**Kick-off: plug-in control card for the wafer track**

Our service group needs a plug-in control circuit board for the track's scrubber module. A dead card stops a customer's line, so a technician must be able to swap or repair it on site. The card runs a brushless spindle from 0 to 6,000 rpm, a small stepper, four valves and a brush motor, and reads the sensors.

**Fixed interfaces**
- Cage: board 1.6 mm thick, 177.8 mm wide, 292.1 mm from front edge to socket shoulder. The guides cover 2.5 mm of each long edge and start 14 mm behind the front edge. The front rail's flat face lies 0.3 mm ahead of the board's front edge, from its side edge outward.
- Backplane: card-edge socket, 2 x 50 contacts at 2.54 mm. It takes a centred tab 129 mm wide, 10.2 mm long and 1.42 to 1.72 mm thick, and lets go at up to 80 N.
- Cable: 26-way ribbon socket to IEC 60603-13, 14.5 mm high with strain relief, arriving at the front. It must not work loose.

**Targets**
- Supply 24 V, at most 100 W including the motors.
- Each spindle stop returns up to 30 J, once a minute. The supply must stay below 33 V.
- Still room air, 15 to 40 °C. Voltage regulator junctions stay below 125 °C.
- Release from the socket with one hand, no tools, 50 N at most.
- Calibration from the front, with the card live in its cage.
- Any single component replaceable with a hand soldering iron.
- Mass 400 g at most; only the guides and socket carry it.

**Business**
- 300 cards a year, at a works cost of about $250.
- We are an electronics assembly shop. There is no money for dedicated moulds or press tools, and one bench assembler does all the hand fitting.

---

**What the cage and the spindle demand**

The cage fixes the outline. Three loads remain: a socket that holds with 80 N, 30 J from each spindle stop, and regulator heat in still air at 40 °C, which leaves 85 K up to the junction limit.

**Getting the card into the socket and out again**

1. *Board.* FR4, two copper layers, 292.1 x 177.8 x 1.6 mm, with a 129 x 10.2 mm tab. Fifty fingers span 49 x 2.54 = 124.5 mm between outer centres, so 2.3 mm remains beyond each. A 30 degree bevel, 0.9 mm deep, thins the tip to 0.56 mm so that it enters between the contacts.

2. *A lever, not a grip.* A plain handle would need the full 80 N, against 50 N allowed. Levers at both corners would pull straighter but take two hands. I use one, on a pin 6.35 mm from the front and side edges.

3. *Lever ratio.* The heel reaches 2.15 mm past the board's side edge and pushes on the front rail.
   - Folded, the heel bears 7.7 mm from the pivot and the fingers pull at about 19.5 mm: 80 / (1 + 19.5/7.7) = 23 N.
   - Open by 33 degrees, the arms for a straight pull are 10.5 and 12.7 mm: 80 / (1 + 12.7/10.5) = 36 N.
   - The pull is 82.6 mm off the socket's centre. Over 278 mm of guide that presses each edge with 80 x 82.6/278 = 24 N. At a friction of 0.2 this adds 10 N, and the hand force becomes about 41 N.

   The swing draws the card out by 5.4 mm. The technician pulls it the rest of the way. While the contacts still grip, that can take the full 80 N plus the guides' friction, which misses the 50 N target. Before release the lever must be changed to draw the tab clear of them, over up to 10.2 mm. The heel, the swing and the board's cut corner have to be worked out for that, with the hand force below 50 N along the whole stroke.

4. *Stops and drag.* The board's corner is cut at 28 degrees, and the far end of the cut stops the lever at 33 degrees. Folded, the lever stops on the board's front edge after 0.3 mm of play. A 2.5 x 6 mm slotted spring pin drags in both cheeks, so the open lever stays open until the rail folds it.

5. *Lever material.* A mould at $3,000 would add $10 to each of the first year's 300 cards. The lever is therefore sintered from PA12 powder, lying flat so that the heel bends along the layers.

**What the technician reaches from the front**

6. *Cable.* A right-angle 2 x 13 latch header sits at the front edge. Its hooks close over the 14.5 mm socket with 0.2 mm of play, and spreading them lifts the socket out. The 0.64 mm square pins measure 0.91 mm across corners and enter 1.0 mm holes.

7. *Calibration.* Four 20-turn trimmers stand along the front edge, with their screws facing forward and the heads 1.45 mm behind the edge. Trimmers adjusted from above would be hidden by the next card.

8. *Repair.* Surface-mounted parts would save area, but fine-pitch chips are slow to change with a hand iron. Every component has leads in plated holes; those of the hand-fitted parts are 0.2 mm larger than the lead, except at the header.

**Heat and braking in still air**

9. *Regulators.* Three 1 A TO-220 regulators, for 15, 12 and 5 V, lie flat, each on its own sink. One shared 1.2 mm aluminium plate over the whole card would add about 167 g to a 300 g card and break the 400 g limit.

10. *Sinks.* Each is a 19 x 19 mm U, 9.5 mm high, in 1.2 mm aluminium 5052-H32, black anodised. It is laser cut and folded, so it needs no press tool. A thermal pad lies under the regulator, and an M3 screw clamps the stack to the board. The lock washer is 5.6 mm across, which leaves 0.8 mm to the regulator's case.

11. *Braking.* Two 33 ohm, 5 W resistors are switched across the supply at about 29 V. Together they take 2 x 29²/33 = 51 W, so 30 J needs at least 0.6 s. That is five times their rating, but only 15 J each per minute, or 0.25 W on average. The card slows the spindle evenly over 2 s, so the power returned starts at about 2 x 30/2 = 30 W and falls with the speed. The resistors stand 4 mm off the board so that air passes beneath.

12. *Current sensing.* The 0.22 ohm shunt would lose 0.22 x 3.75² = 3.1 W even if it carried the card's whole 90 W supply current. It also stands 4 mm clear.

**A crystal that must not sway**

13. The 1 MHz crystal weighs 5 g. It lies down, and a 0.6 mm tinned copper strap holds it 6 mm from its free end.

**Making 300 a year**

- Board: drilled, plated, etched, masked, gilded, routed and bevelled. Inside corners at the tab have a 1 mm radius for the router.
- Chips, transistors and small axial parts: inserted by machine. The other 51 electrical components go in by hand, all from the top side. The one bench assembler has about six cards a week to fit; the time for each is still to be measured.
- Lever: sintered, tumbled and sealed with blue paint; its pin hole is reamed. The slot is 2 mm for a 1.6 mm board.
- Sinks: slots 1.75 mm wide, more than the sheet's thickness; inside bend radius equal to the thickness.
- Strap: bent from wire.
- Bought: spring pin, screws, washers, nuts, thermal pads, header, label and all electronic parts.

**Order of assembly**

1. Load the machine-inserted parts. Tape the gold fingers, and the holes for the header, jumper and lever pin, against solder.
2. Lay on the sinks, pads and regulators. Fit the screws from below, then washers and nuts, and tighten before soldering so that the legs aren't strained.
3. Insert the capacitors, resistors, test posts and crystal; then the strap and trimmers.
4. Wave solder and wash.
5. Solder the header and the blue jumper wire.
6. Slide the lever on from the front and press in its pin.
7. Calibrate, test and stick on the label.

**Check against the brief**

| Target | Verdict |
|---|---|
| Cage outline | Met: 292.1 x 177.8 x 1.6 mm |
| Guide edges clear by 2.5 mm | Met by the hand-fitted parts: the nearest body is 3.5 mm in. The machine-inserted parts must keep to the same line |
| Lever clear of the guides | Met: the folded cheeks end at least 2.6 mm ahead of them |
| Tab 129 x 10.2 mm, 1.42 to 1.72 mm thick | Met at the nominal 1.6 mm; each batch must be gauged over the gold |
| No dedicated moulds or press tools | Met: the lever is sintered, the sinks are laser cut and folded, and the strap is bent wire |
| Ribbon socket locked | Met: two latches hook over the 14.5 mm socket with 0.2 mm of play |
| 100 W at most | 90 W by design; to be tested |
| 0 to 6,000 rpm | To be tested |
| Stepper, four valves, brush motor, sensors | Not shown: the model leaves out their machine-inserted circuits; to be tested all together |
| Supply below 33 V in braking | To be tested; an even stop over 2 s returns about 30 W at its start, against the resistors' 51 W |
| Junctions below 125 °C | Not shown: each regulator's loss must be worked out from its current and voltage drop, then tested at 40 °C |
| 50 N, one hand | Missed: about 41 N at the open end, without pin drag, but up to 80 N plus the guides' friction in the straight pull that follows, with 4.8 mm of the tab still in the socket; the changed lever is to be tested over its whole stroke |
| Calibration from the front | Missed: all four trimmers and four test posts are at the front, but the other six posts can be read only with the next slot empty |
| Hand-iron repair | Met: leaded parts throughout; the regulators also need a screwdriver and a 5.5 mm spanner |
| 400 g | About 300 g by design: 157 g of bare board, some 70 g of hand-fitted parts, the rest machine-inserted; the first card must be weighed. Only the guides and socket carry it |
| $250 | Not costed. The sintered lever, folded sinks, two-layer board and catalogue parts serve it; parts and labour must be priced before the first batch |

**Trade-offs I accept**

- The single lever pulls the card askew, so worn guides will raise the hand force. The changed lever must stay below 50 N with those too.
- The sinks are small. At 12 W/m²K the walls of each shed only about 0.4 W for a 60 K rise; the rest must leave through the regulator and the board. I keep their size only if the regulators' losses allow it; otherwise the sinks must grow.
- The header hangs on its 26 soldered tails. Two 2.7 mm board holes are ready if it needs screws, which repeated plugging of the cable has yet to show.
- Chips are soldered, not socketed, so changing one takes longer.

One thing I don't accept: six of the ten test posts stand well inside the board and are hard to reach beside another card. Before release they must move to the front edge, where the other four are, at the cost of a new board layout. It has to find them room among the machine-inserted parts and bring their six signals forward. The model has neither change yet: it still shows the lever that draws the card out by only 5.4 mm, and the six posts well inside the board.

design.py (build123d, millimetres) builds the pieces and their assembly, and ends with product, the parts list, where each made piece names the folder of its shop programs. Its other words: bodies: what moves as one, the first standing still; joins: how the copies of a body hold; joints: a tree, each at 0 in the pose drawn; holds_by: the pair that keeps a setting, or hand, or load; stops: copies that meet at the end of a range; order: each copy with the way it comes from, and how far; show: about six seconds of the product at work; stands: false if it is held, hung or bolted down; mounted: what a wall, door or bench holds; part_of: the larger machine; yearly: how many are made in a year; spec: the ratings, loads, sizes and flows of such a product; harnesses: wires and cables with their ends, holds and runs, cut to length.

FILE: design.py
"""Plug-in control card of a wafer track."""
from math import radians, tan

from build123d import *

PITCH = 2.54
ON_FLOOR = (Align.CENTER, Align.CENTER, Align.MIN)

# Board, 11.5 x 7 inches; its tab suits a 100-contact card-edge socket of 2.54 mm pitch
LENGTH, WIDTH, THICK = 292.1, 177.8, 1.6
FINGERS, TAB_LENGTH, TAB_WIDTH = 50, 10.2, 129
BEVEL_ANGLE, BEVEL_DEPTH = 30, 0.9
NOTCH_DEPTH, NOTCH_WIDTH, ROUTER_R = 6.4, 9.6, 1
LEAD_LENGTH, LEAD_PLAY = THICK + 1.1, 0.2

PIVOT_X, SWING, CORNER_CUT = 6.35, 33, 28
PIVOT_Y = WIDTH - PIVOT_X
PIVOT_HOLE, PIN_TIGHT, PIN_LENGTH, PIN_WALL = 2.5, 0.04, 6, 0.25  # an ISO 13337 spring pin, 2.8 when free
HANDLE_HEIGHT, HANDLE_THICK, HANDLE_END, HEEL_END, EJECTOR_R = 10, 3.5, -23.5, 8.5, 0.8
CHEEKS, SLOT, EDGE_PLAY = 6.4, 2, 0.3
WEB_X = -PIVOT_X - EDGE_PLAY
CHEEK_OUTLINE = [(WEB_X, -15.5), (-1.5, -15.5), (1.5, -10), (5, 2), (3.2, PIVOT_X), (1.2, PIVOT_X), (0.5, 3.5), (WEB_X, 3.5)]
DIMPLE_AT, DIMPLE_D = (-3.5, -5.5), 2
GUIDE_SETBACK = 14  # the cage's guide starts so far behind the card's front edge, clear of the cheeks

UNDERSIDE = (HANDLE_HEIGHT - THICK) / 2
TOP = UNDERSIDE + THICK

# Heat sink and TO-220 regulator, about their screw
SINK_SIZE, SINK_HEIGHT, SINK_SHEET, SINK_BEND_R, SINK_X = 19, 9.5, 1.2, 1.2, 3.5
FINS, FIN_WIDTH, FIN_LENGTH = 5, 2.4, 5.5
FIN_PITCH = (SINK_SIZE - FIN_WIDTH) / (FINS - 1)
SCREW_HOLE, PAD_THICK, TAB_THICK = 3.4, 0.25, 1.3
WASHER_D, WASHER_BORE, WASHER_THICK = 5.6, 3.1, 1  # DIN 7980, narrow enough for the tab
SEAT = SINK_SHEET + PAD_THICK
TAB_X, CASE_X, CASE_LENGTH, LEG_X, LEG_Z, TAB_ACROSS = 5, 8.2, 9.2, 17, 2.6, 10
SCREW_D, SCREW_LENGTH, HEAD_D, HEAD_HEIGHT = 3, 10, 5.6, 2.4
NUT_FLATS, NUT_HEIGHT = 5.5, 2.4
REGULATORS = {"U1": "L7815", "U2": "L7805", "U3": "L7812"}

# Header for an IEC 60603-13 ribbon socket of 26 ways; x from the board's edge
COLUMNS, CONTACT, REAR_ROW = 13, 0.64, 13.1
HEADER_HEIGHT, HEADER_HALF, MOUTH_X, FLOOR_X, BACK_X = 8.8, 26, 0.5, 7.5, 13.4
LATCH_X, LATCH_Y, LATCH_THICK, LATCH_BACK, LATCH_OPEN, TRUNNION_D = 5, 21.5, 4.6, 2.2, 42, 1.5
SOCKET_ROOM, KEY_SLOT, MOUNT_X, EAR_X, EAR_Y = (38.4, 6.5), 4.2, 10.6, -2.8, 19.2
SOCKET_HEIGHT, HOOK_PLAY, FOOT_THICK, FOOT_POCKET, MOUNT_HOLE = 14.5, 0.2, 1.2, 5, 2.7  # with its strain relief
COLUMN_YS = [(n - (COLUMNS - 1) / 2) * PITCH for n in range(COLUMNS)]

# Crystal in an HC-33 can, about its leads, and its strap
CAN_START, CAN_LENGTH, CAN_WIDTH, CAN_THICK, CAN_RIM = 3.2, 19.4, 18.4, 8, 0.4
STRAP_X, STRAP_D = 16.5, 0.6
STRAP_R = (CAN_THICK + STRAP_D) / 2
STRAP_Y = (CAN_WIDTH + STRAP_D) / 2
CAN_Z = CAN_THICK / 2 + CAN_RIM

# Trimmer, 3/8 inch square, and the foot of its screw
TRIMMER = (9.5, 6.1, 10)
TRIMMER_SCREW = (-TRIMMER[0] / 2, -1.5, 8.5)

LABEL_D, LABEL_AT = 19, (267, 64.5)
JUMPER_HEIGHT = 4.5
JUMPER_WAY = [(143, 42), (148, 44), (161, 42.5), (167, 38.5), (168.5, 32), (168, 27), (166, 25), (163.5, 25.5), (162, 28.5)]

# Bodies of the other parts fitted by hand; the axial ones by length and diameter
BEAD_D, ELCO_D, ELCO_HEIGHT, POST_D = 5.5, 10, 13, 3
MICA, NETWORK = (11, 3.4, 8), (21.5, 6.4, 3.4)
AXIAL = {"Axial capacitor": (21, 8), "Film capacitor": (12, 4.4), "Power resistor": (17, 6), "Shunt": (21, 8)}
STAND_OFF = 4  # of the hot resistors


def pair(span):
    return [(-span / 2, 0), (span / 2, 0)]


# Their leads: diameter (of flat ones, across the corners), and places from pin 1 on
LEADS = {
    "Tantalum capacitor": (0.5, pair(PITCH)),
    "Can capacitor": (0.6, pair(5)),
    "Axial capacitor": (0.8, pair(11 * PITCH)),
    "Film capacitor": (0.6, pair(6 * PITCH)),
    "Mica capacitor": (0.6, pair(5.9)),
    "Power resistor": (0.9, pair(9 * PITCH)),
    "Shunt": (0.9, pair(11 * PITCH)),
    "Resistor network": (0.6, [(s * (n - 3.5) * PITCH, -s * 1.5 * PITCH) for s in (1, -1) for n in range(8)]),
    "Test post": (1.5, [(0, 0)]),
    "Trimmer": (0.5, [(-PITCH, 0), (0, 0), (PITCH, 0)]),
    "Crystal": (0.8, [(0, 6.2), (0, -6.2)]),
    "Regulator": (1, [(LEG_X, -PITCH), (LEG_X, 0), (LEG_X, PITCH)]),
    "Header": (0.8, [(x, y) for y in COLUMN_YS for x in (REAR_ROW, REAR_ROW - PITCH)]),
}

FITTED = {
    "Tantalum capacitor": {
        "C6": (263.3, 151.9, 270), "C7": (223, 167.8, 90), "C8": (263.4, 167.8, 90), "C9": (279.7, 138.5, 90),
        "C10": (37.8, 35.3, 270), "C11": (15.4, 53, 270), "C12": (92.2, 25.8, 270), "C13": (186.3, 167.8, 90),
        "C14": (187.1, 139.5, 270), "C15": (17.1, 161.2, 90), "C18": (65.9, 92.7, 270), "C37": (165.3, 21.2, 90),
        "C39": (95.8, 8.3, 270), "C40": (76.5, 59.3, 270), "C45": (86.5, 27.9, 270), "C46": (140.7, 74.9, 270)},
    "Can capacitor": {
        "C2": (188.6, 151.2, 0), "C3": (223.4, 151.2, 0), "C4": (277, 162, 90), "C5": (75.5, 9.3, 90)},
    "Axial capacitor": {"C1": (286.8, 157.2, 90)},
    "Film capacitor": {
        "C19": (17.4, 86.4, 90), "C27": (102.6, 129.8, 270), "C28": (111, 105.8, 90), "C33": (139, 158.9, 90),
        "C34": (107.3, 129.8, 90)},
    "Mica capacitor": {"C20": (48.9, 5.2, 0), "C21": (42, 17.8, 0)},
    "Power resistor": {"R5": (257.8, 120.8, 0), "R6": (283, 111, 90)},
    "Shunt": {"R124": (266.5, 92.5, 0)},
    "Resistor network": {"RN1": (33.8, 113.7, 0)},
    "Test post": {
        "TP1": (146.9, 156.2, 0), "TP2": (160.4, 147.7, 0), "TP3": (190.6, 144.2, 0), "TP4": (201.7, 139.3, 0),
        "TP5": (158.3, 167.8, 0), "TP6": (4.6, 13.5, 0), "TP7": (6, 73.4, 0), "TP8": (5.8, 67, 0),
        "TP9": (12.2, 71, 0), "TP10": (151.1, 148, 0)},
    "Trimmer": {
        "RV1": (7.7, 56.5, 0), "RV2": (7.7, 20.3, 0), "RV3": (7.7, 50.2, 0), "RV4": (7.7, 43.9, 0)},
    "Crystal": {"Y1": (47.5, 16.8, 0)},
    "Regulator": {"U1": (169.2, 160, 0), "U2": (204.8, 160, 0), "U3": (244.8, 160, 0)},
    "Header": {"P5": (0, 108.7, 0)},
}


def places(piece, z=TOP):
    return [Location((x, y, z), angle) for x, y, angle in FITTED[piece].values()]


def copies(piece, count=None):
    return [f"{piece}-{n + 1}" for n in range(count or len(FITTED[piece]))]


HEADER_AT = places("Header")[0]
LATCHES_AT = [HEADER_AT * Pos(LATCH_X, s * LATCH_Y, HEADER_HEIGHT / 2) * Rot(90 - 90 * s, 0, -LATCH_OPEN) for s in (1, -1)]
MOUNTS_AT = [(MOUNT_X, HEADER_AT.position.Y + s * LATCH_Y) for s in (-1, 1)]
SCREWS_AT = [place * Pos(TRIMMER_SCREW) for place in places("Trimmer")]
STRAP_AT = places("Crystal")[0] * Pos(STRAP_X, 0)
STRAP_FEET = [(STRAP_AT.position.X, STRAP_AT.position.Y + s * STRAP_Y) for s in (-1, 1)]
EJECTOR_AT = Pos(PIVOT_X, PIVOT_Y, HANDLE_HEIGHT / 2)


def board_outline():
    near, far = (WIDTH - TAB_WIDTH) / 2, (WIDTH + TAB_WIDTH) / 2
    notch, tip = LENGTH - NOTCH_DEPTH, LENGTH + TAB_LENGTH
    # The cut corner is the front edge turned about the pivot: its end stops the open ejector
    corner = PIVOT_Y + PIVOT_X * tan(radians(CORNER_CUT / 2))
    inside = [(notch, near - NOTCH_WIDTH), (notch, near), (LENGTH, far)]
    with BuildSketch() as outline:
        Polygon((0, 0), (LENGTH, 0), (LENGTH, near - NOTCH_WIDTH), *inside[:2], (tip, near), (tip, far), inside[2],
                (LENGTH, WIDTH), ((WIDTH - corner) * tan(radians(CORNER_CUT)), WIDTH), (0, corner), align=None)
        fillet([outline.vertices().sort_by_distance(point)[0] for point in inside], ROUTER_R)
        fillet(outline.vertices().sort_by_distance((0, corner))[0], PIVOT_X)
    return outline.sketch


def make_board():
    with BuildPart() as board:
        with BuildSketch():
            add(board_outline())
            for piece, (d, points) in LEADS.items():
                with Locations(places(piece, 0)), Locations(points):
                    Circle((d + LEAD_PLAY) / 2, mode=Mode.SUBTRACT)
            with Locations(STRAP_FEET):
                Circle((STRAP_D + LEAD_PLAY) / 2, mode=Mode.SUBTRACT)
            with Locations(places("Regulator", 0)):
                Circle(SCREW_HOLE / 2, mode=Mode.SUBTRACT)
            with Locations((PIVOT_X, PIVOT_Y)):
                Circle(PIVOT_HOLE / 2, mode=Mode.SUBTRACT)
            with Locations(MOUNTS_AT):
                Circle(MOUNT_HOLE / 2, mode=Mode.SUBTRACT)
        extrude(amount=THICK)
        tip = board.faces().sort_by(Axis.X)[-1]
        chamfer(tip.edges().filter_by(Axis.Y), BEVEL_DEPTH * tan(radians(BEVEL_ANGLE)), BEVEL_DEPTH, reference=tip)
    return board.part


def make_ejector():
    """A lever that straddles the board; its heel stands past the card's side edge and bears on the cage's front rail."""
    front = WEB_X - HANDLE_THICK
    with BuildPart() as ejector:
        with BuildSketch():
            Polygon((front, HANDLE_END), (WEB_X, HANDLE_END), *CHEEK_OUTLINE, (WEB_X, HEEL_END), (front, HEEL_END), align=None)
            fillet(vertices().filter_by(lambda v: abs(v.X - WEB_X) > 0.1 or v.Y > 0), EJECTOR_R)
        extrude(amount=HANDLE_HEIGHT / 2, both=True)
        # The slot for the board, and the steps from the handle down to the cheeks
        with BuildSketch(Plane.XZ), Locations((WEB_X + HANDLE_HEIGHT, 0)):
            Rectangle(2 * HANDLE_HEIGHT, SLOT)
            with GridLocations(0, CHEEKS + HANDLE_HEIGHT, 1, 2):
                Rectangle(2 * HANDLE_HEIGHT, HANDLE_HEIGHT)
        extrude(amount=HANDLE_END, both=True, mode=Mode.SUBTRACT)
        # The heel narrows toward its tip
        with BuildSketch(Plane.YZ.offset(WEB_X)), Locations((HEEL_END, 0)), GridLocations(0, HANDLE_HEIGHT, 1, 2):
            RegularPolygon(HEEL_END - PIVOT_X, 4)
        extrude(amount=-HANDLE_THICK, mode=Mode.SUBTRACT)
        with Locations((*DIMPLE_AT, CHEEKS / 2)):
            Hole(DIMPLE_D / 2, 0.5)
        Hole(PIVOT_HOLE / 2)
    return ejector.part


def make_pivot_pin():
    radius = (PIVOT_HOLE + PIN_TIGHT) / 2
    with BuildPart() as pin:
        Cylinder(radius, PIN_LENGTH)
        chamfer(pin.edges().filter_by(GeomType.CIRCLE), PIN_WALL / 2)
        Hole(radius - PIN_WALL)
        with Locations((0, -radius)):
            Box(PIN_WALL, radius, PIN_LENGTH, mode=Mode.SUBTRACT)
    return pin.part


def make_heat_sink():
    foot = (Align.CENTER, Align.MIN)
    with BuildPart() as sink:
        with BuildSketch(Plane.YZ.offset(SINK_X)):
            Rectangle(SINK_SIZE, SINK_HEIGHT, align=foot)
            with Locations((0, SINK_SHEET)):
                Rectangle(SINK_SIZE - 2 * SINK_SHEET, SINK_HEIGHT, align=foot, mode=Mode.SUBTRACT)
            fillet(vertices().group_by(Axis.Y)[1], SINK_BEND_R)
            fillet(vertices().group_by(Axis.Y)[0], SINK_BEND_R + SINK_SHEET)
        extrude(amount=SINK_SIZE / 2, both=True)
        with Locations((SINK_X, 0, SINK_HEIGHT - FIN_LENGTH)), GridLocations(FIN_PITCH, 0, FINS - 1, 1):
            Box(FIN_PITCH - FIN_WIDTH, SINK_SIZE, FIN_LENGTH, align=ON_FLOOR, mode=Mode.SUBTRACT)
        Hole(SCREW_HOLE / 2)
    return sink.part


def wire(points, d, bend_r):
    """A round wire through the points, bent at each corner."""
    with BuildPart() as bent:
        with BuildLine():
            path = FilletPolyline(*points, radius=bend_r)
        with BuildSketch(Plane(path @ 0, z_dir=path % 0)):
            Circle(d / 2)
        sweep()
    return bent.part


def make_strap():
    crown = CAN_Z + STRAP_R
    return wire([(0, -STRAP_Y, -LEAD_LENGTH), (0, -STRAP_Y, crown), (0, STRAP_Y, crown), (0, STRAP_Y, -LEAD_LENGTH)],
                STRAP_D, STRAP_R)


def straight_leads(piece, height):
    d, points = LEADS[piece]
    with BuildPart() as leads:
        with BuildSketch(Plane.XY.offset(height)), Locations(points):
            Circle(d / 2)
        extrude(amount=-height - LEAD_LENGTH)
    return leads.part


def bent_leads(piece, height, body_x):
    d, points = LEADS[piece]
    return [wire([(x, y, -LEAD_LENGTH), (x, y, height), (body_x, y, height)], d, d) for x, y in points]


def make_axial(piece, stand_off=0):
    length, d = AXIAL[piece]
    with BuildPart() as part:
        with Locations((0, 0, stand_off + d / 2)):
            Cylinder(d / 2, length, rotation=(0, 90, 0))
        fillet(part.edges().filter_by(GeomType.CIRCLE), 1)
        add(bent_leads(piece, stand_off + d / 2, 0))
    return part.part


def make_tantalum_capacitor():
    with BuildPart() as bead:
        with BuildSketch(Plane.XZ):
            with BuildLine():
                Polyline((0, 8), (0, 1.2), (1.7, 1.2), (2.6, 4.4))
                RadiusArc((2.6, 4.4), (0, 8), -BEAD_D / 2)
            make_face()
        revolve()
        # The bead stands on the coating that runs down its leads
        with Locations(LEADS["Tantalum capacitor"][1]):
            Cone(0.6, 0.8, 3, align=ON_FLOOR)
        add(straight_leads("Tantalum capacitor", 2))
    return bead.part


def make_can_capacitor():
    with BuildPart() as can:
        Cylinder(ELCO_D / 2, ELCO_HEIGHT, align=ON_FLOOR)
        fillet(can.edges().filter_by(GeomType.CIRCLE), 0.8)
        with Locations((0, 0, 2.4)):
            Torus(ELCO_D / 2 + 0.6, 1, mode=Mode.SUBTRACT)
        with Locations((0, 0, ELCO_HEIGHT)):
            Hole(3.2, 0.3)
        add(straight_leads("Can capacitor", 1))
    return can.part


def make_mica_capacitor():
    with BuildPart() as mica:
        with BuildSketch(Plane.XZ), Locations((0, 5.5)):
            RectangleRounded(MICA[0], MICA[2], 3)
        extrude(amount=MICA[1] / 2, both=True)
        fillet(mica.edges().filter_by(Plane.XZ), 1.5)
        add(straight_leads("Mica capacitor", 3))
    return mica.part


def make_resistor_network():
    with BuildPart() as network:
        with Locations((0, 0, 0.8)):
            Box(*NETWORK, align=ON_FLOOR)
            with Locations(LEADS["Resistor network"][1]):
                Box(1.4, 1.3, 2, align=ON_FLOOR)
        add(straight_leads("Resistor network", 1))
    return network.part


def make_test_post():
    with BuildPart() as post:
        add(straight_leads("Test post", 6))
        Cylinder(POST_D / 2, 1, align=ON_FLOOR)
        with Locations((0, 0, 3.2), (0, 0, 5.8)):
            Cylinder(1.2, 0.5, align=ON_FLOOR)
    return post.part


def make_trimmer():
    with BuildPart() as case:
        Box(*TRIMMER, align=ON_FLOOR)
        with Locations(TRIMMER_SCREW):
            Cylinder(0.7, 12, rotation=(0, 90, 0), mode=Mode.SUBTRACT)
        add(straight_leads("Trimmer", 1))
    return case.part


def make_trimmer_screw():
    head = 1.5
    with BuildPart() as screw:
        with BuildSketch():
            Polygon((-head, 0), (5, 0), (5, 0.68), (0, 0.68), (0, 1.1), (-head, 1.1), align=None)
        revolve(axis=Axis.X)
        with Locations((-head, 0)):
            Box(head, 3, 0.55, mode=Mode.SUBTRACT)
    return screw.part


def make_crystal():
    base = Plane.YZ.offset(CAN_START)
    with BuildPart() as crystal:
        with BuildSketch(base), Locations((0, CAN_Z)):
            SlotOverall(CAN_WIDTH, CAN_THICK)
        extrude(amount=CAN_LENGTH)
        fillet(crystal.edges().group_by(Axis.X)[-1], 1)
        with BuildSketch(base), Locations((0, CAN_Z)):
            SlotOverall(CAN_WIDTH + 2 * CAN_RIM, CAN_THICK + 2 * CAN_RIM)
        extrude(amount=1.8)
        add(bent_leads("Crystal", CAN_Z, CAN_START))
    return crystal.part


def make_regulator_case():
    with BuildPart() as case:
        with BuildSketch(Plane.XY.offset(SEAT + TAB_THICK)), Locations((CASE_X, 0)):
            Rectangle(CASE_LENGTH, TAB_ACROSS)
        extrude(amount=3.2, taper=4)
        add(make_regulator(), mode=Mode.SUBTRACT)
    return case.part


def make_regulator():
    """The metal of a TO-220; tab and legs are one solid inside the case"""
    with BuildPart() as frame:
        with BuildSketch(Plane.XY.offset(SEAT)):
            with Locations((TAB_X, 0)):
                Rectangle(15.6, TAB_ACROSS)
            Circle(1.8, mode=Mode.SUBTRACT)
        extrude(amount=TAB_THICK)
        with Locations((CASE_X, 0, SEAT)):
            Box(2, 7, LEG_Z + 0.6, align=ON_FLOOR)
        add(bent_leads("Regulator", SEAT + LEG_Z, CASE_X))
    return frame.part


def make_thermal_pad():
    with BuildPart() as pad:
        with Locations((SINK_X, 0)):
            Box(SINK_SIZE, 12.7, PAD_THICK, align=ON_FLOOR)
        Hole(SCREW_HOLE / 2)
    return pad.part


def make_screw():
    with BuildPart() as screw:
        Cylinder(HEAD_D / 2, HEAD_HEIGHT, align=ON_FLOOR)
        fillet(screw.edges().sort_by(Axis.Z)[-1], 1.2)
        with Locations((0, 0, HEAD_HEIGHT)), PolarLocations(0, 2, angular_range=180):
            Box(3, 0.7, 3, mode=Mode.SUBTRACT)
        Cylinder(SCREW_D / 2, SCREW_LENGTH, align=(Align.CENTER, Align.CENTER, Align.MAX))
        chamfer(screw.edges().sort_by(Axis.Z)[0], 0.35)
    return screw.part


def make_washer():
    with BuildPart() as washer:
        Cylinder(WASHER_D / 2, WASHER_THICK, align=ON_FLOOR)
        Hole(WASHER_BORE / 2)
    return washer.part


def make_nut():
    with BuildPart() as nut:
        with BuildSketch():
            RegularPolygon(NUT_FLATS / 2, 6, major_radius=False)
        extrude(amount=NUT_HEIGHT)
        Hole(SCREW_D / 2)
    return nut.part


def make_contact(row):
    """A square pin of the header: row 0 is the upper one, whose tail stands at the rear."""
    x, z = REAR_ROW - row * PITCH, (HEADER_HEIGHT + PITCH) / 2 - row * PITCH
    with BuildPart() as contact:
        with BuildLine():
            FilletPolyline((x, 0, -LEAD_LENGTH), (x, 0, z), (FLOOR_X - 6.1, 0, z), radius=CONTACT)
        with BuildSketch(Plane.XY.offset(-LEAD_LENGTH)), Locations((x, 0)):
            Rectangle(CONTACT, CONTACT)
        sweep()
    return contact.part


def make_header():
    middle = HEADER_HEIGHT / 2
    contacts = [make_contact(0), make_contact(1)]
    with BuildPart() as header:
        with BuildSketch():
            Polygon((BACK_X, 0), (BACK_X, HEADER_HALF), (5.8, HEADER_HALF), (EAR_X, EAR_Y + 3.2), (EAR_X, EAR_Y),
                    (MOUTH_X, EAR_Y), (MOUTH_X, 0), align=None)
        extrude(amount=HEADER_HEIGHT)
        # Room for the socket and the latch; the shut foot sinks into the floor, and the slanted wall stops the open latch
        with Locations((FLOOR_X, 0, middle)):
            Box(FLOOR_X, *SOCKET_ROOM, align=(Align.MAX, Align.CENTER, Align.CENTER), mode=Mode.SUBTRACT)
        with BuildSketch(Plane.XY.offset(middle)):
            with Locations((FLOOR_X, 0)):
                Rectangle(BACK_X, HEADER_HALF, align=(Align.MAX, Align.MIN))
            with Locations((FLOOR_X, LATCH_Y)):
                Rectangle(FOOT_THICK, FOOT_POCKET, align=(Align.MIN, Align.MAX))
            with Locations(Location((LATCH_X, LATCH_Y), -LATCH_OPEN) * Pos(0, LATCH_BACK)):
                Rectangle(20, 10, align=(Align.CENTER, Align.MIN), mode=Mode.SUBTRACT)
        extrude(amount=LATCH_THICK / 2 + 0.1, both=True, mode=Mode.SUBTRACT)
        with Locations((LATCH_X, LATCH_Y)):
            Hole(TRUNNION_D / 2 + 0.05)
        # Mounting hole with its nut pocket
        with BuildSketch(Plane.XY.offset(HEADER_HEIGHT)), Locations((MOUNT_X, LATCH_Y), (BACK_X, LATCH_Y)):
            RegularPolygon(2.9, 6)
        extrude(amount=-1.5, mode=Mode.SUBTRACT)
        with Locations((MOUNT_X, LATCH_Y)):
            Hole(1.25)
        mirror(about=Plane.XZ)
        # Key slot, two small windows, pin 1 arrow, the step along the top, and the contacts' seats
        with Locations((FLOOR_X / 2, 0, middle)):
            Box(FLOOR_X, KEY_SLOT, middle, align=ON_FLOOR, mode=Mode.SUBTRACT)
        with Locations((1, 13.3, middle), (5.7, 13.3, middle)):
            Box(1.8, 1.2, middle, align=ON_FLOOR, mode=Mode.SUBTRACT)
        with BuildSketch(Plane.XY.offset(HEADER_HEIGHT)):
            Polygon((1.5, -12.2), (7, -11.2), (1.5, -10.2), align=None)
            with Locations((10.3, 0)):
                Rectangle(2, 34)
            with Locations((4.5, 14.5), (4.5, -14.5)):
                Rectangle(10, 0.4)
        extrude(amount=-0.3, mode=Mode.SUBTRACT)
        with Locations([(0, y) for y in COLUMN_YS]):
            add(contacts, mode=Mode.SUBTRACT)
            with Locations((BACK_X, 0)):
                Box(1.6, 1.2, HEADER_HEIGHT - 2, align=ON_FLOOR, mode=Mode.SUBTRACT)
    return header.part


def make_latch():
    """Shut, about its pivot: the hook lies over the socket, and the foot under it, flush with the header's floor."""
    foot = FLOOR_X - LATCH_X
    hook, sole = foot - SOCKET_HEIGHT - HOOK_PLAY, foot + FOOT_THICK
    with BuildPart() as latch:
        with BuildSketch():
            Polygon((0, LATCH_BACK), (-7, LATCH_BACK), (-17, 3), (-17, -0.8), (-14.5, -0.8), (-14, -3.6), (hook, -3.6),
                    (hook, -1.4), (0, -1.4), (foot, -2.4), (foot, -4), (sole, -4), (sole, -1.2), (LATCH_BACK, 0), align=None)
            Circle(LATCH_BACK)
        extrude(amount=LATCH_THICK / 2, both=True)
        Cylinder(TRUNNION_D / 2, HEADER_HEIGHT - 2)
    return latch.part


def make_label():
    with BuildPart() as label:
        Cylinder(LABEL_D / 2, 0.15, align=ON_FLOOR)
    return label.part


if __name__ == "__main__":
    sink, pad, regulator, case = make_heat_sink(), make_thermal_pad(), make_regulator(), make_regulator_case()
    screw, washer, nut, post = make_screw(), make_washer(), make_nut(), make_test_post()
    tantalum, can, mica = make_tantalum_capacitor(), make_can_capacitor(), make_mica_capacitor()
    film, power_resistor = make_axial("Film capacitor"), make_axial("Power resistor", STAND_OFF)
    trimmer, trimmer_screw = make_trimmer(), make_trimmer_screw()
    latch, upper, lower = make_latch(), make_contact(0), make_contact(1)
    on_tab = TOP + SEAT + TAB_THICK
    assembly = Compound(children=[
        Location((0, 0, UNDERSIDE)) * make_board(),  # Board-1
        EJECTOR_AT * make_ejector(),  # Ejector-1
        EJECTOR_AT * make_pivot_pin(),  # Pivot pin-1
        *[place * sink for place in places("Regulator")],  # Heat sink
        *[place * pad for place in places("Regulator", TOP + SINK_SHEET)],  # Thermal pad
        places("Regulator")[0] * regulator,  # Regulator L7815-1
        places("Regulator")[0] * case,  # Regulator case L7815-1
        places("Regulator")[1] * regulator,  # Regulator L7805-1
        places("Regulator")[1] * case,  # Regulator case L7805-1
        places("Regulator")[2] * regulator,  # Regulator L7812-1
        places("Regulator")[2] * case,  # Regulator case L7812-1
        *[place * Rot(180, 0, 0) * screw for place in places("Regulator", UNDERSIDE)],  # Screw
        *[place * washer for place in places("Regulator", on_tab)],  # Washer
        *[place * nut for place in places("Regulator", on_tab + WASHER_THICK)],  # Nut
        HEADER_AT * make_header(),  # Header-1
        *[place * latch for place in LATCHES_AT],  # Latch
        *[HEADER_AT * Pos(0, y) * upper for y in COLUMN_YS],  # Upper contact
        *[HEADER_AT * Pos(0, y) * lower for y in COLUMN_YS],  # Lower contact
        *[place * trimmer for place in places("Trimmer")],  # Trimmer
        *[place * trimmer_screw for place in SCREWS_AT],  # Trimmer screw
        places("Crystal")[0] * make_crystal(),  # Crystal-1
        STRAP_AT * make_strap(),  # Strap-1
        *[place * tantalum for place in places("Tantalum capacitor")],  # Tantalum capacitor
        *[place * can for place in places("Can capacitor")],  # Can capacitor
        places("Axial capacitor")[0] * make_axial("Axial capacitor"),  # Axial capacitor-1
        *[place * film for place in places("Film capacitor")],  # Film capacitor
        *[place * mica for place in places("Mica capacitor")],  # Mica capacitor
        *[place * power_resistor for place in places("Power resistor")],  # Power resistor
        places("Shunt")[0] * make_axial("Shunt", STAND_OFF),  # Shunt-1
        places("Resistor network")[0] * make_resistor_network(),  # Resistor network-1
        *[place * post for place in places("Test post")],  # Test post
        Location((*LABEL_AT, TOP)) * make_label(),  # Label-1
    ])

CONTACTS = copies("Upper contact", COLUMNS) + copies("Lower contact", COLUMNS)
TRIMMERS = range(1, len(SCREWS_AT) + 1)
SINKS = len(FITTED["Regulator"])
TABS, CASES = ([f"{piece} {kind}-1" for kind in REGULATORS.values()] for piece in ("Regulator", "Regulator case"))
ABOVE = {"from": [0, 0, 1], "travel": 30}

product = {
    "name": "Wafer track control card",
    "yearly": 300,
    "pieces": {
        "Board": {"folder": "board", "material": "FR4", "finish": "green plastic"},
        "Ejector": {"folder": "ejector", "material": "PA12", "finish": "#2c2f78 plastic"},
        "Heat sink": {"folder": "heat_sink", "material": "aluminium 5052-H32", "finish": "black anodised"},
        "Strap": {"folder": "strap", "material": "copper", "finish": "tin"},
        "Pivot pin": {"bought": "slotted spring pin 2.5x6, ISO 13337", "material": "spring steel", "finish": "blackened steel"},
        "Screw": {"bought": "ISO7045 M3x10"},
        # A split washer, drawn pressed flat
        "Washer": {"bought": "spring lock washer M3, DIN 7980", "material": "spring steel", "finish": "zinc steel"},
        "Nut": {"bought": "ISO4032 M3"},
        "Thermal pad": {"bought": "thermal pad TO-220", "material": "silicone", "finish": "#8c8284 plastic"},
        # Each regulator is one part, drawn as its metal and its case
        **{f"Regulator {kind}": {"bought": f"regulator {kind} TO-220, 1 A", "material": "copper", "finish": "tin"}
           for kind in REGULATORS.values()},
        **{f"Regulator case {kind}": {"bought": f"regulator {kind} TO-220, 1 A", "finish": "black plastic", "grams": 0.5}
           for kind in REGULATORS.values()},
        "Header": {"bought": "latch header 2x13, right angle", "finish": "#bdb8b4 plastic", "grams": 6},
        "Latch": {"bought": "latch header 2x13, right angle", "finish": "#bdb8b4 plastic", "grams": 0.5},
        "Upper contact": {"bought": "latch header 2x13, right angle", "material": "brass C260", "finish": "gold"},
        "Lower contact": {"bought": "latch header 2x13, right angle", "material": "brass C260", "finish": "gold"},
        "Trimmer": {"bought": "cermet trimmer 50k, 20 turns", "finish": "#b5aba2 plastic", "grams": 1},
        "Trimmer screw": {"bought": "cermet trimmer 50k, 20 turns", "material": "brass C360", "finish": "brass"},
        "Crystal": {"bought": "crystal 1 MHz HC-33", "finish": "nickel", "grams": 5},
        "Tantalum capacitor": {"bought": "tantalum capacitor 2.2 uF 50 V", "finish": "#ee4418 plastic", "grams": 0.5},
        "Can capacitor": {"bought": "radial electrolytic 100 uF 50 V", "finish": "#6fa3d2 plastic", "grams": 1.6},
        "Axial capacitor": {"bought": "axial electrolytic 100 uF 50 V", "finish": "#8b76d6 plastic", "grams": 2},
        "Film capacitor": {"bought": "axial film capacitor 220 nF 50 V", "finish": "#e63a1c plastic", "grams": 0.6},
        "Mica capacitor": {"bought": "dipped mica capacitor 22 pF", "finish": "#701c18 plastic", "grams": 0.6},
        "Power resistor": {"bought": "wire-wound resistor 33 ohm, rated 5 W", "finish": "#4e2c20 plastic", "grams": 1.5},
        "Shunt": {"bought": "wire-wound resistor 0.22 ohm", "finish": "#302c2e plastic", "grams": 3},
        "Resistor network": {"bought": "resistor network 8 x 680 ohm DIP-16", "finish": "#b2cfa2 plastic", "grams": 1},
        "Test post": {"bought": "turret terminal 1.5 mm", "material": "brass C360", "finish": "tin"},
        "Label": {"bought": "self-adhesive paper label 19 mm", "material": "card", "finish": "white plastic"},
    },
    "bodies": {
        "card": ["Board-1"],
        "ejector": ["Ejector-1"],
        "latch 1": ["Latch-1"],
        "latch 2": ["Latch-2"],
        **{f"worm {n}": [f"Trimmer screw-{n}"] for n in TRIMMERS},
    },
    "joins": [
        # Only leads are soldered, in plated holes; the header is held by the tails of its 26 contacts, its screw holes are empty
        *[[copy, "Board-1", "solder"] for piece in FITTED if piece != "Regulator" for copy in copies(piece)],
        *[[copy, "Board-1", "solder"] for copy in (*TABS, "Strap-1")],
        ["Pivot pin-1", "Board-1", "press"],
        ["Label-1", "Board-1", "glue"],
    ],
    "joints": [
        # The spring pin drags in both cheeks, so the opened ejector stays open until the cage's rail folds it
        {"name": "eject", "type": "hinge", "on": "card", "moves": "ejector", "at": EJECTOR_AT.position,
         "axis": [0, 0, -1], "range": [0, SWING], "holds_by": ["Ejector-1", "Pivot pin-1"]},
        *[{"name": f"shut {n}", "type": "hinge", "on": "card", "moves": f"latch {n}", "at": LATCHES_AT[n - 1].position,
           "axis": [0, 0, way], "range": [0, LATCH_OPEN], "holds_by": [f"Latch-{n}", "Header-1"]} for n, way in ((1, 1), (2, -1))],
        # A trimmer spans 20 turns, then its clutch slips
        *[{"name": f"trim {n}", "type": "hinge", "on": "card", "moves": f"worm {n}", "at": SCREWS_AT[n - 1].position,
           "axis": [1, 0, 0], "holds_by": [f"Trimmer screw-{n}", f"Trimmer-{n}"]} for n in TRIMMERS],
    ],
    "stops": [
        *[{"joint": "eject", "at": end, "between": ["Ejector-1", "Board-1"]} for end in (0, SWING)],
        *[{"joint": f"shut {n}", "at": end, "between": [f"Latch-{n}", "Header-1"]} for n in (1, 2) for end in (0, LATCH_OPEN)],
    ],
    "order": [
        {"put": ["Board-1"]},  # with the parts that go in by machine
        {"put": copies("Heat sink", SINKS), **ABOVE},
        {"put": copies("Thermal pad", SINKS), **ABOVE},
        {"put": TABS + CASES, **ABOVE},
        {"put": copies("Screw", SINKS), "from": [0, 0, -1], "travel": 15},
        {"put": copies("Washer", SINKS), **ABOVE},
        {"put": copies("Nut", SINKS), **ABOVE},
        *[{"put": copies(piece), **ABOVE} for piece in FITTED if piece not in ("Regulator", "Trimmer", "Header")],
        {"put": ["Strap-1"], **ABOVE},
        *[{"put": [f"Trimmer-{n}", f"Trimmer screw-{n}"], **ABOVE} for n in TRIMMERS],
        {"put": ["Header-1", "Latch-1", "Latch-2", *CONTACTS], **ABOVE},
        {"put": ["Ejector-1"], "from": [-1, 0, 0], "travel": 20},
        {"put": ["Pivot pin-1"], **ABOVE},
        {"put": ["Label-1"], **ABOVE},
    ],
    "harnesses": [{
        "name": "Jumper",
        "ends": {ref: {"board": "Board-1", "ref": ref, "by": "solder", "out": [0, 0, 1]} for ref in ("J1", "J2")},
        "runs": [{"via": ["J1", 62, *[[x, y, TOP + JUMPER_HEIGHT] for x, y in JUMPER_WAY], "J2"], "dressed": True}],
        "wires": [["OK_LINK>OK", "J1.1", "J2.1", "AWG24 PTFE blue", 0.01]],
    }],
    "show": [
        {"move": {"shut 1": LATCH_OPEN, "shut 2": LATCH_OPEN}, "seconds": 1.2},
        {"move": {f"trim {n}": 720 for n in TRIMMERS}, "seconds": 1.5},
        {"move": {"shut 1": 0, "shut 2": 0}, "seconds": 1.2},
        {"move": {"eject": SWING}, "seconds": 1.2},
        {"move": {"eject": 0}, "seconds": 1},
    ],
    "stands": False,
    "mounted": ["Board-1"],
    "part_of": "wafer track",
    "spec": {
        "mates": [["Board-1", "card edge 2x50, 2.54 pitch", [LENGTH + TAB_LENGTH, WIDTH / 2, TOP - THICK / 2], [1, 0, 0]],
                  ["Header-1", "IDC 26", (HEADER_AT * Pos(MOUTH_X, 0, HEADER_HEIGHT / 2)).position, [-1, 0, 0]],
                  ["Ejector-1", f"card cage front, guides set back {GUIDE_SETBACK}", (EJECTOR_AT * Pos(WEB_X, HEEL_END - 1)).position, [1, 0, 0]]],
        # The watts include the motors and valves that the card feeds; the track's supply has their fuse, the card one for its regulators
        "size": [None, 180, None], "grams": 300, "volts": 24, "watts": 90, "range_c": [15, 40],
        "loads": [{"joint": "eject", "newtons": 50}],
    },
}
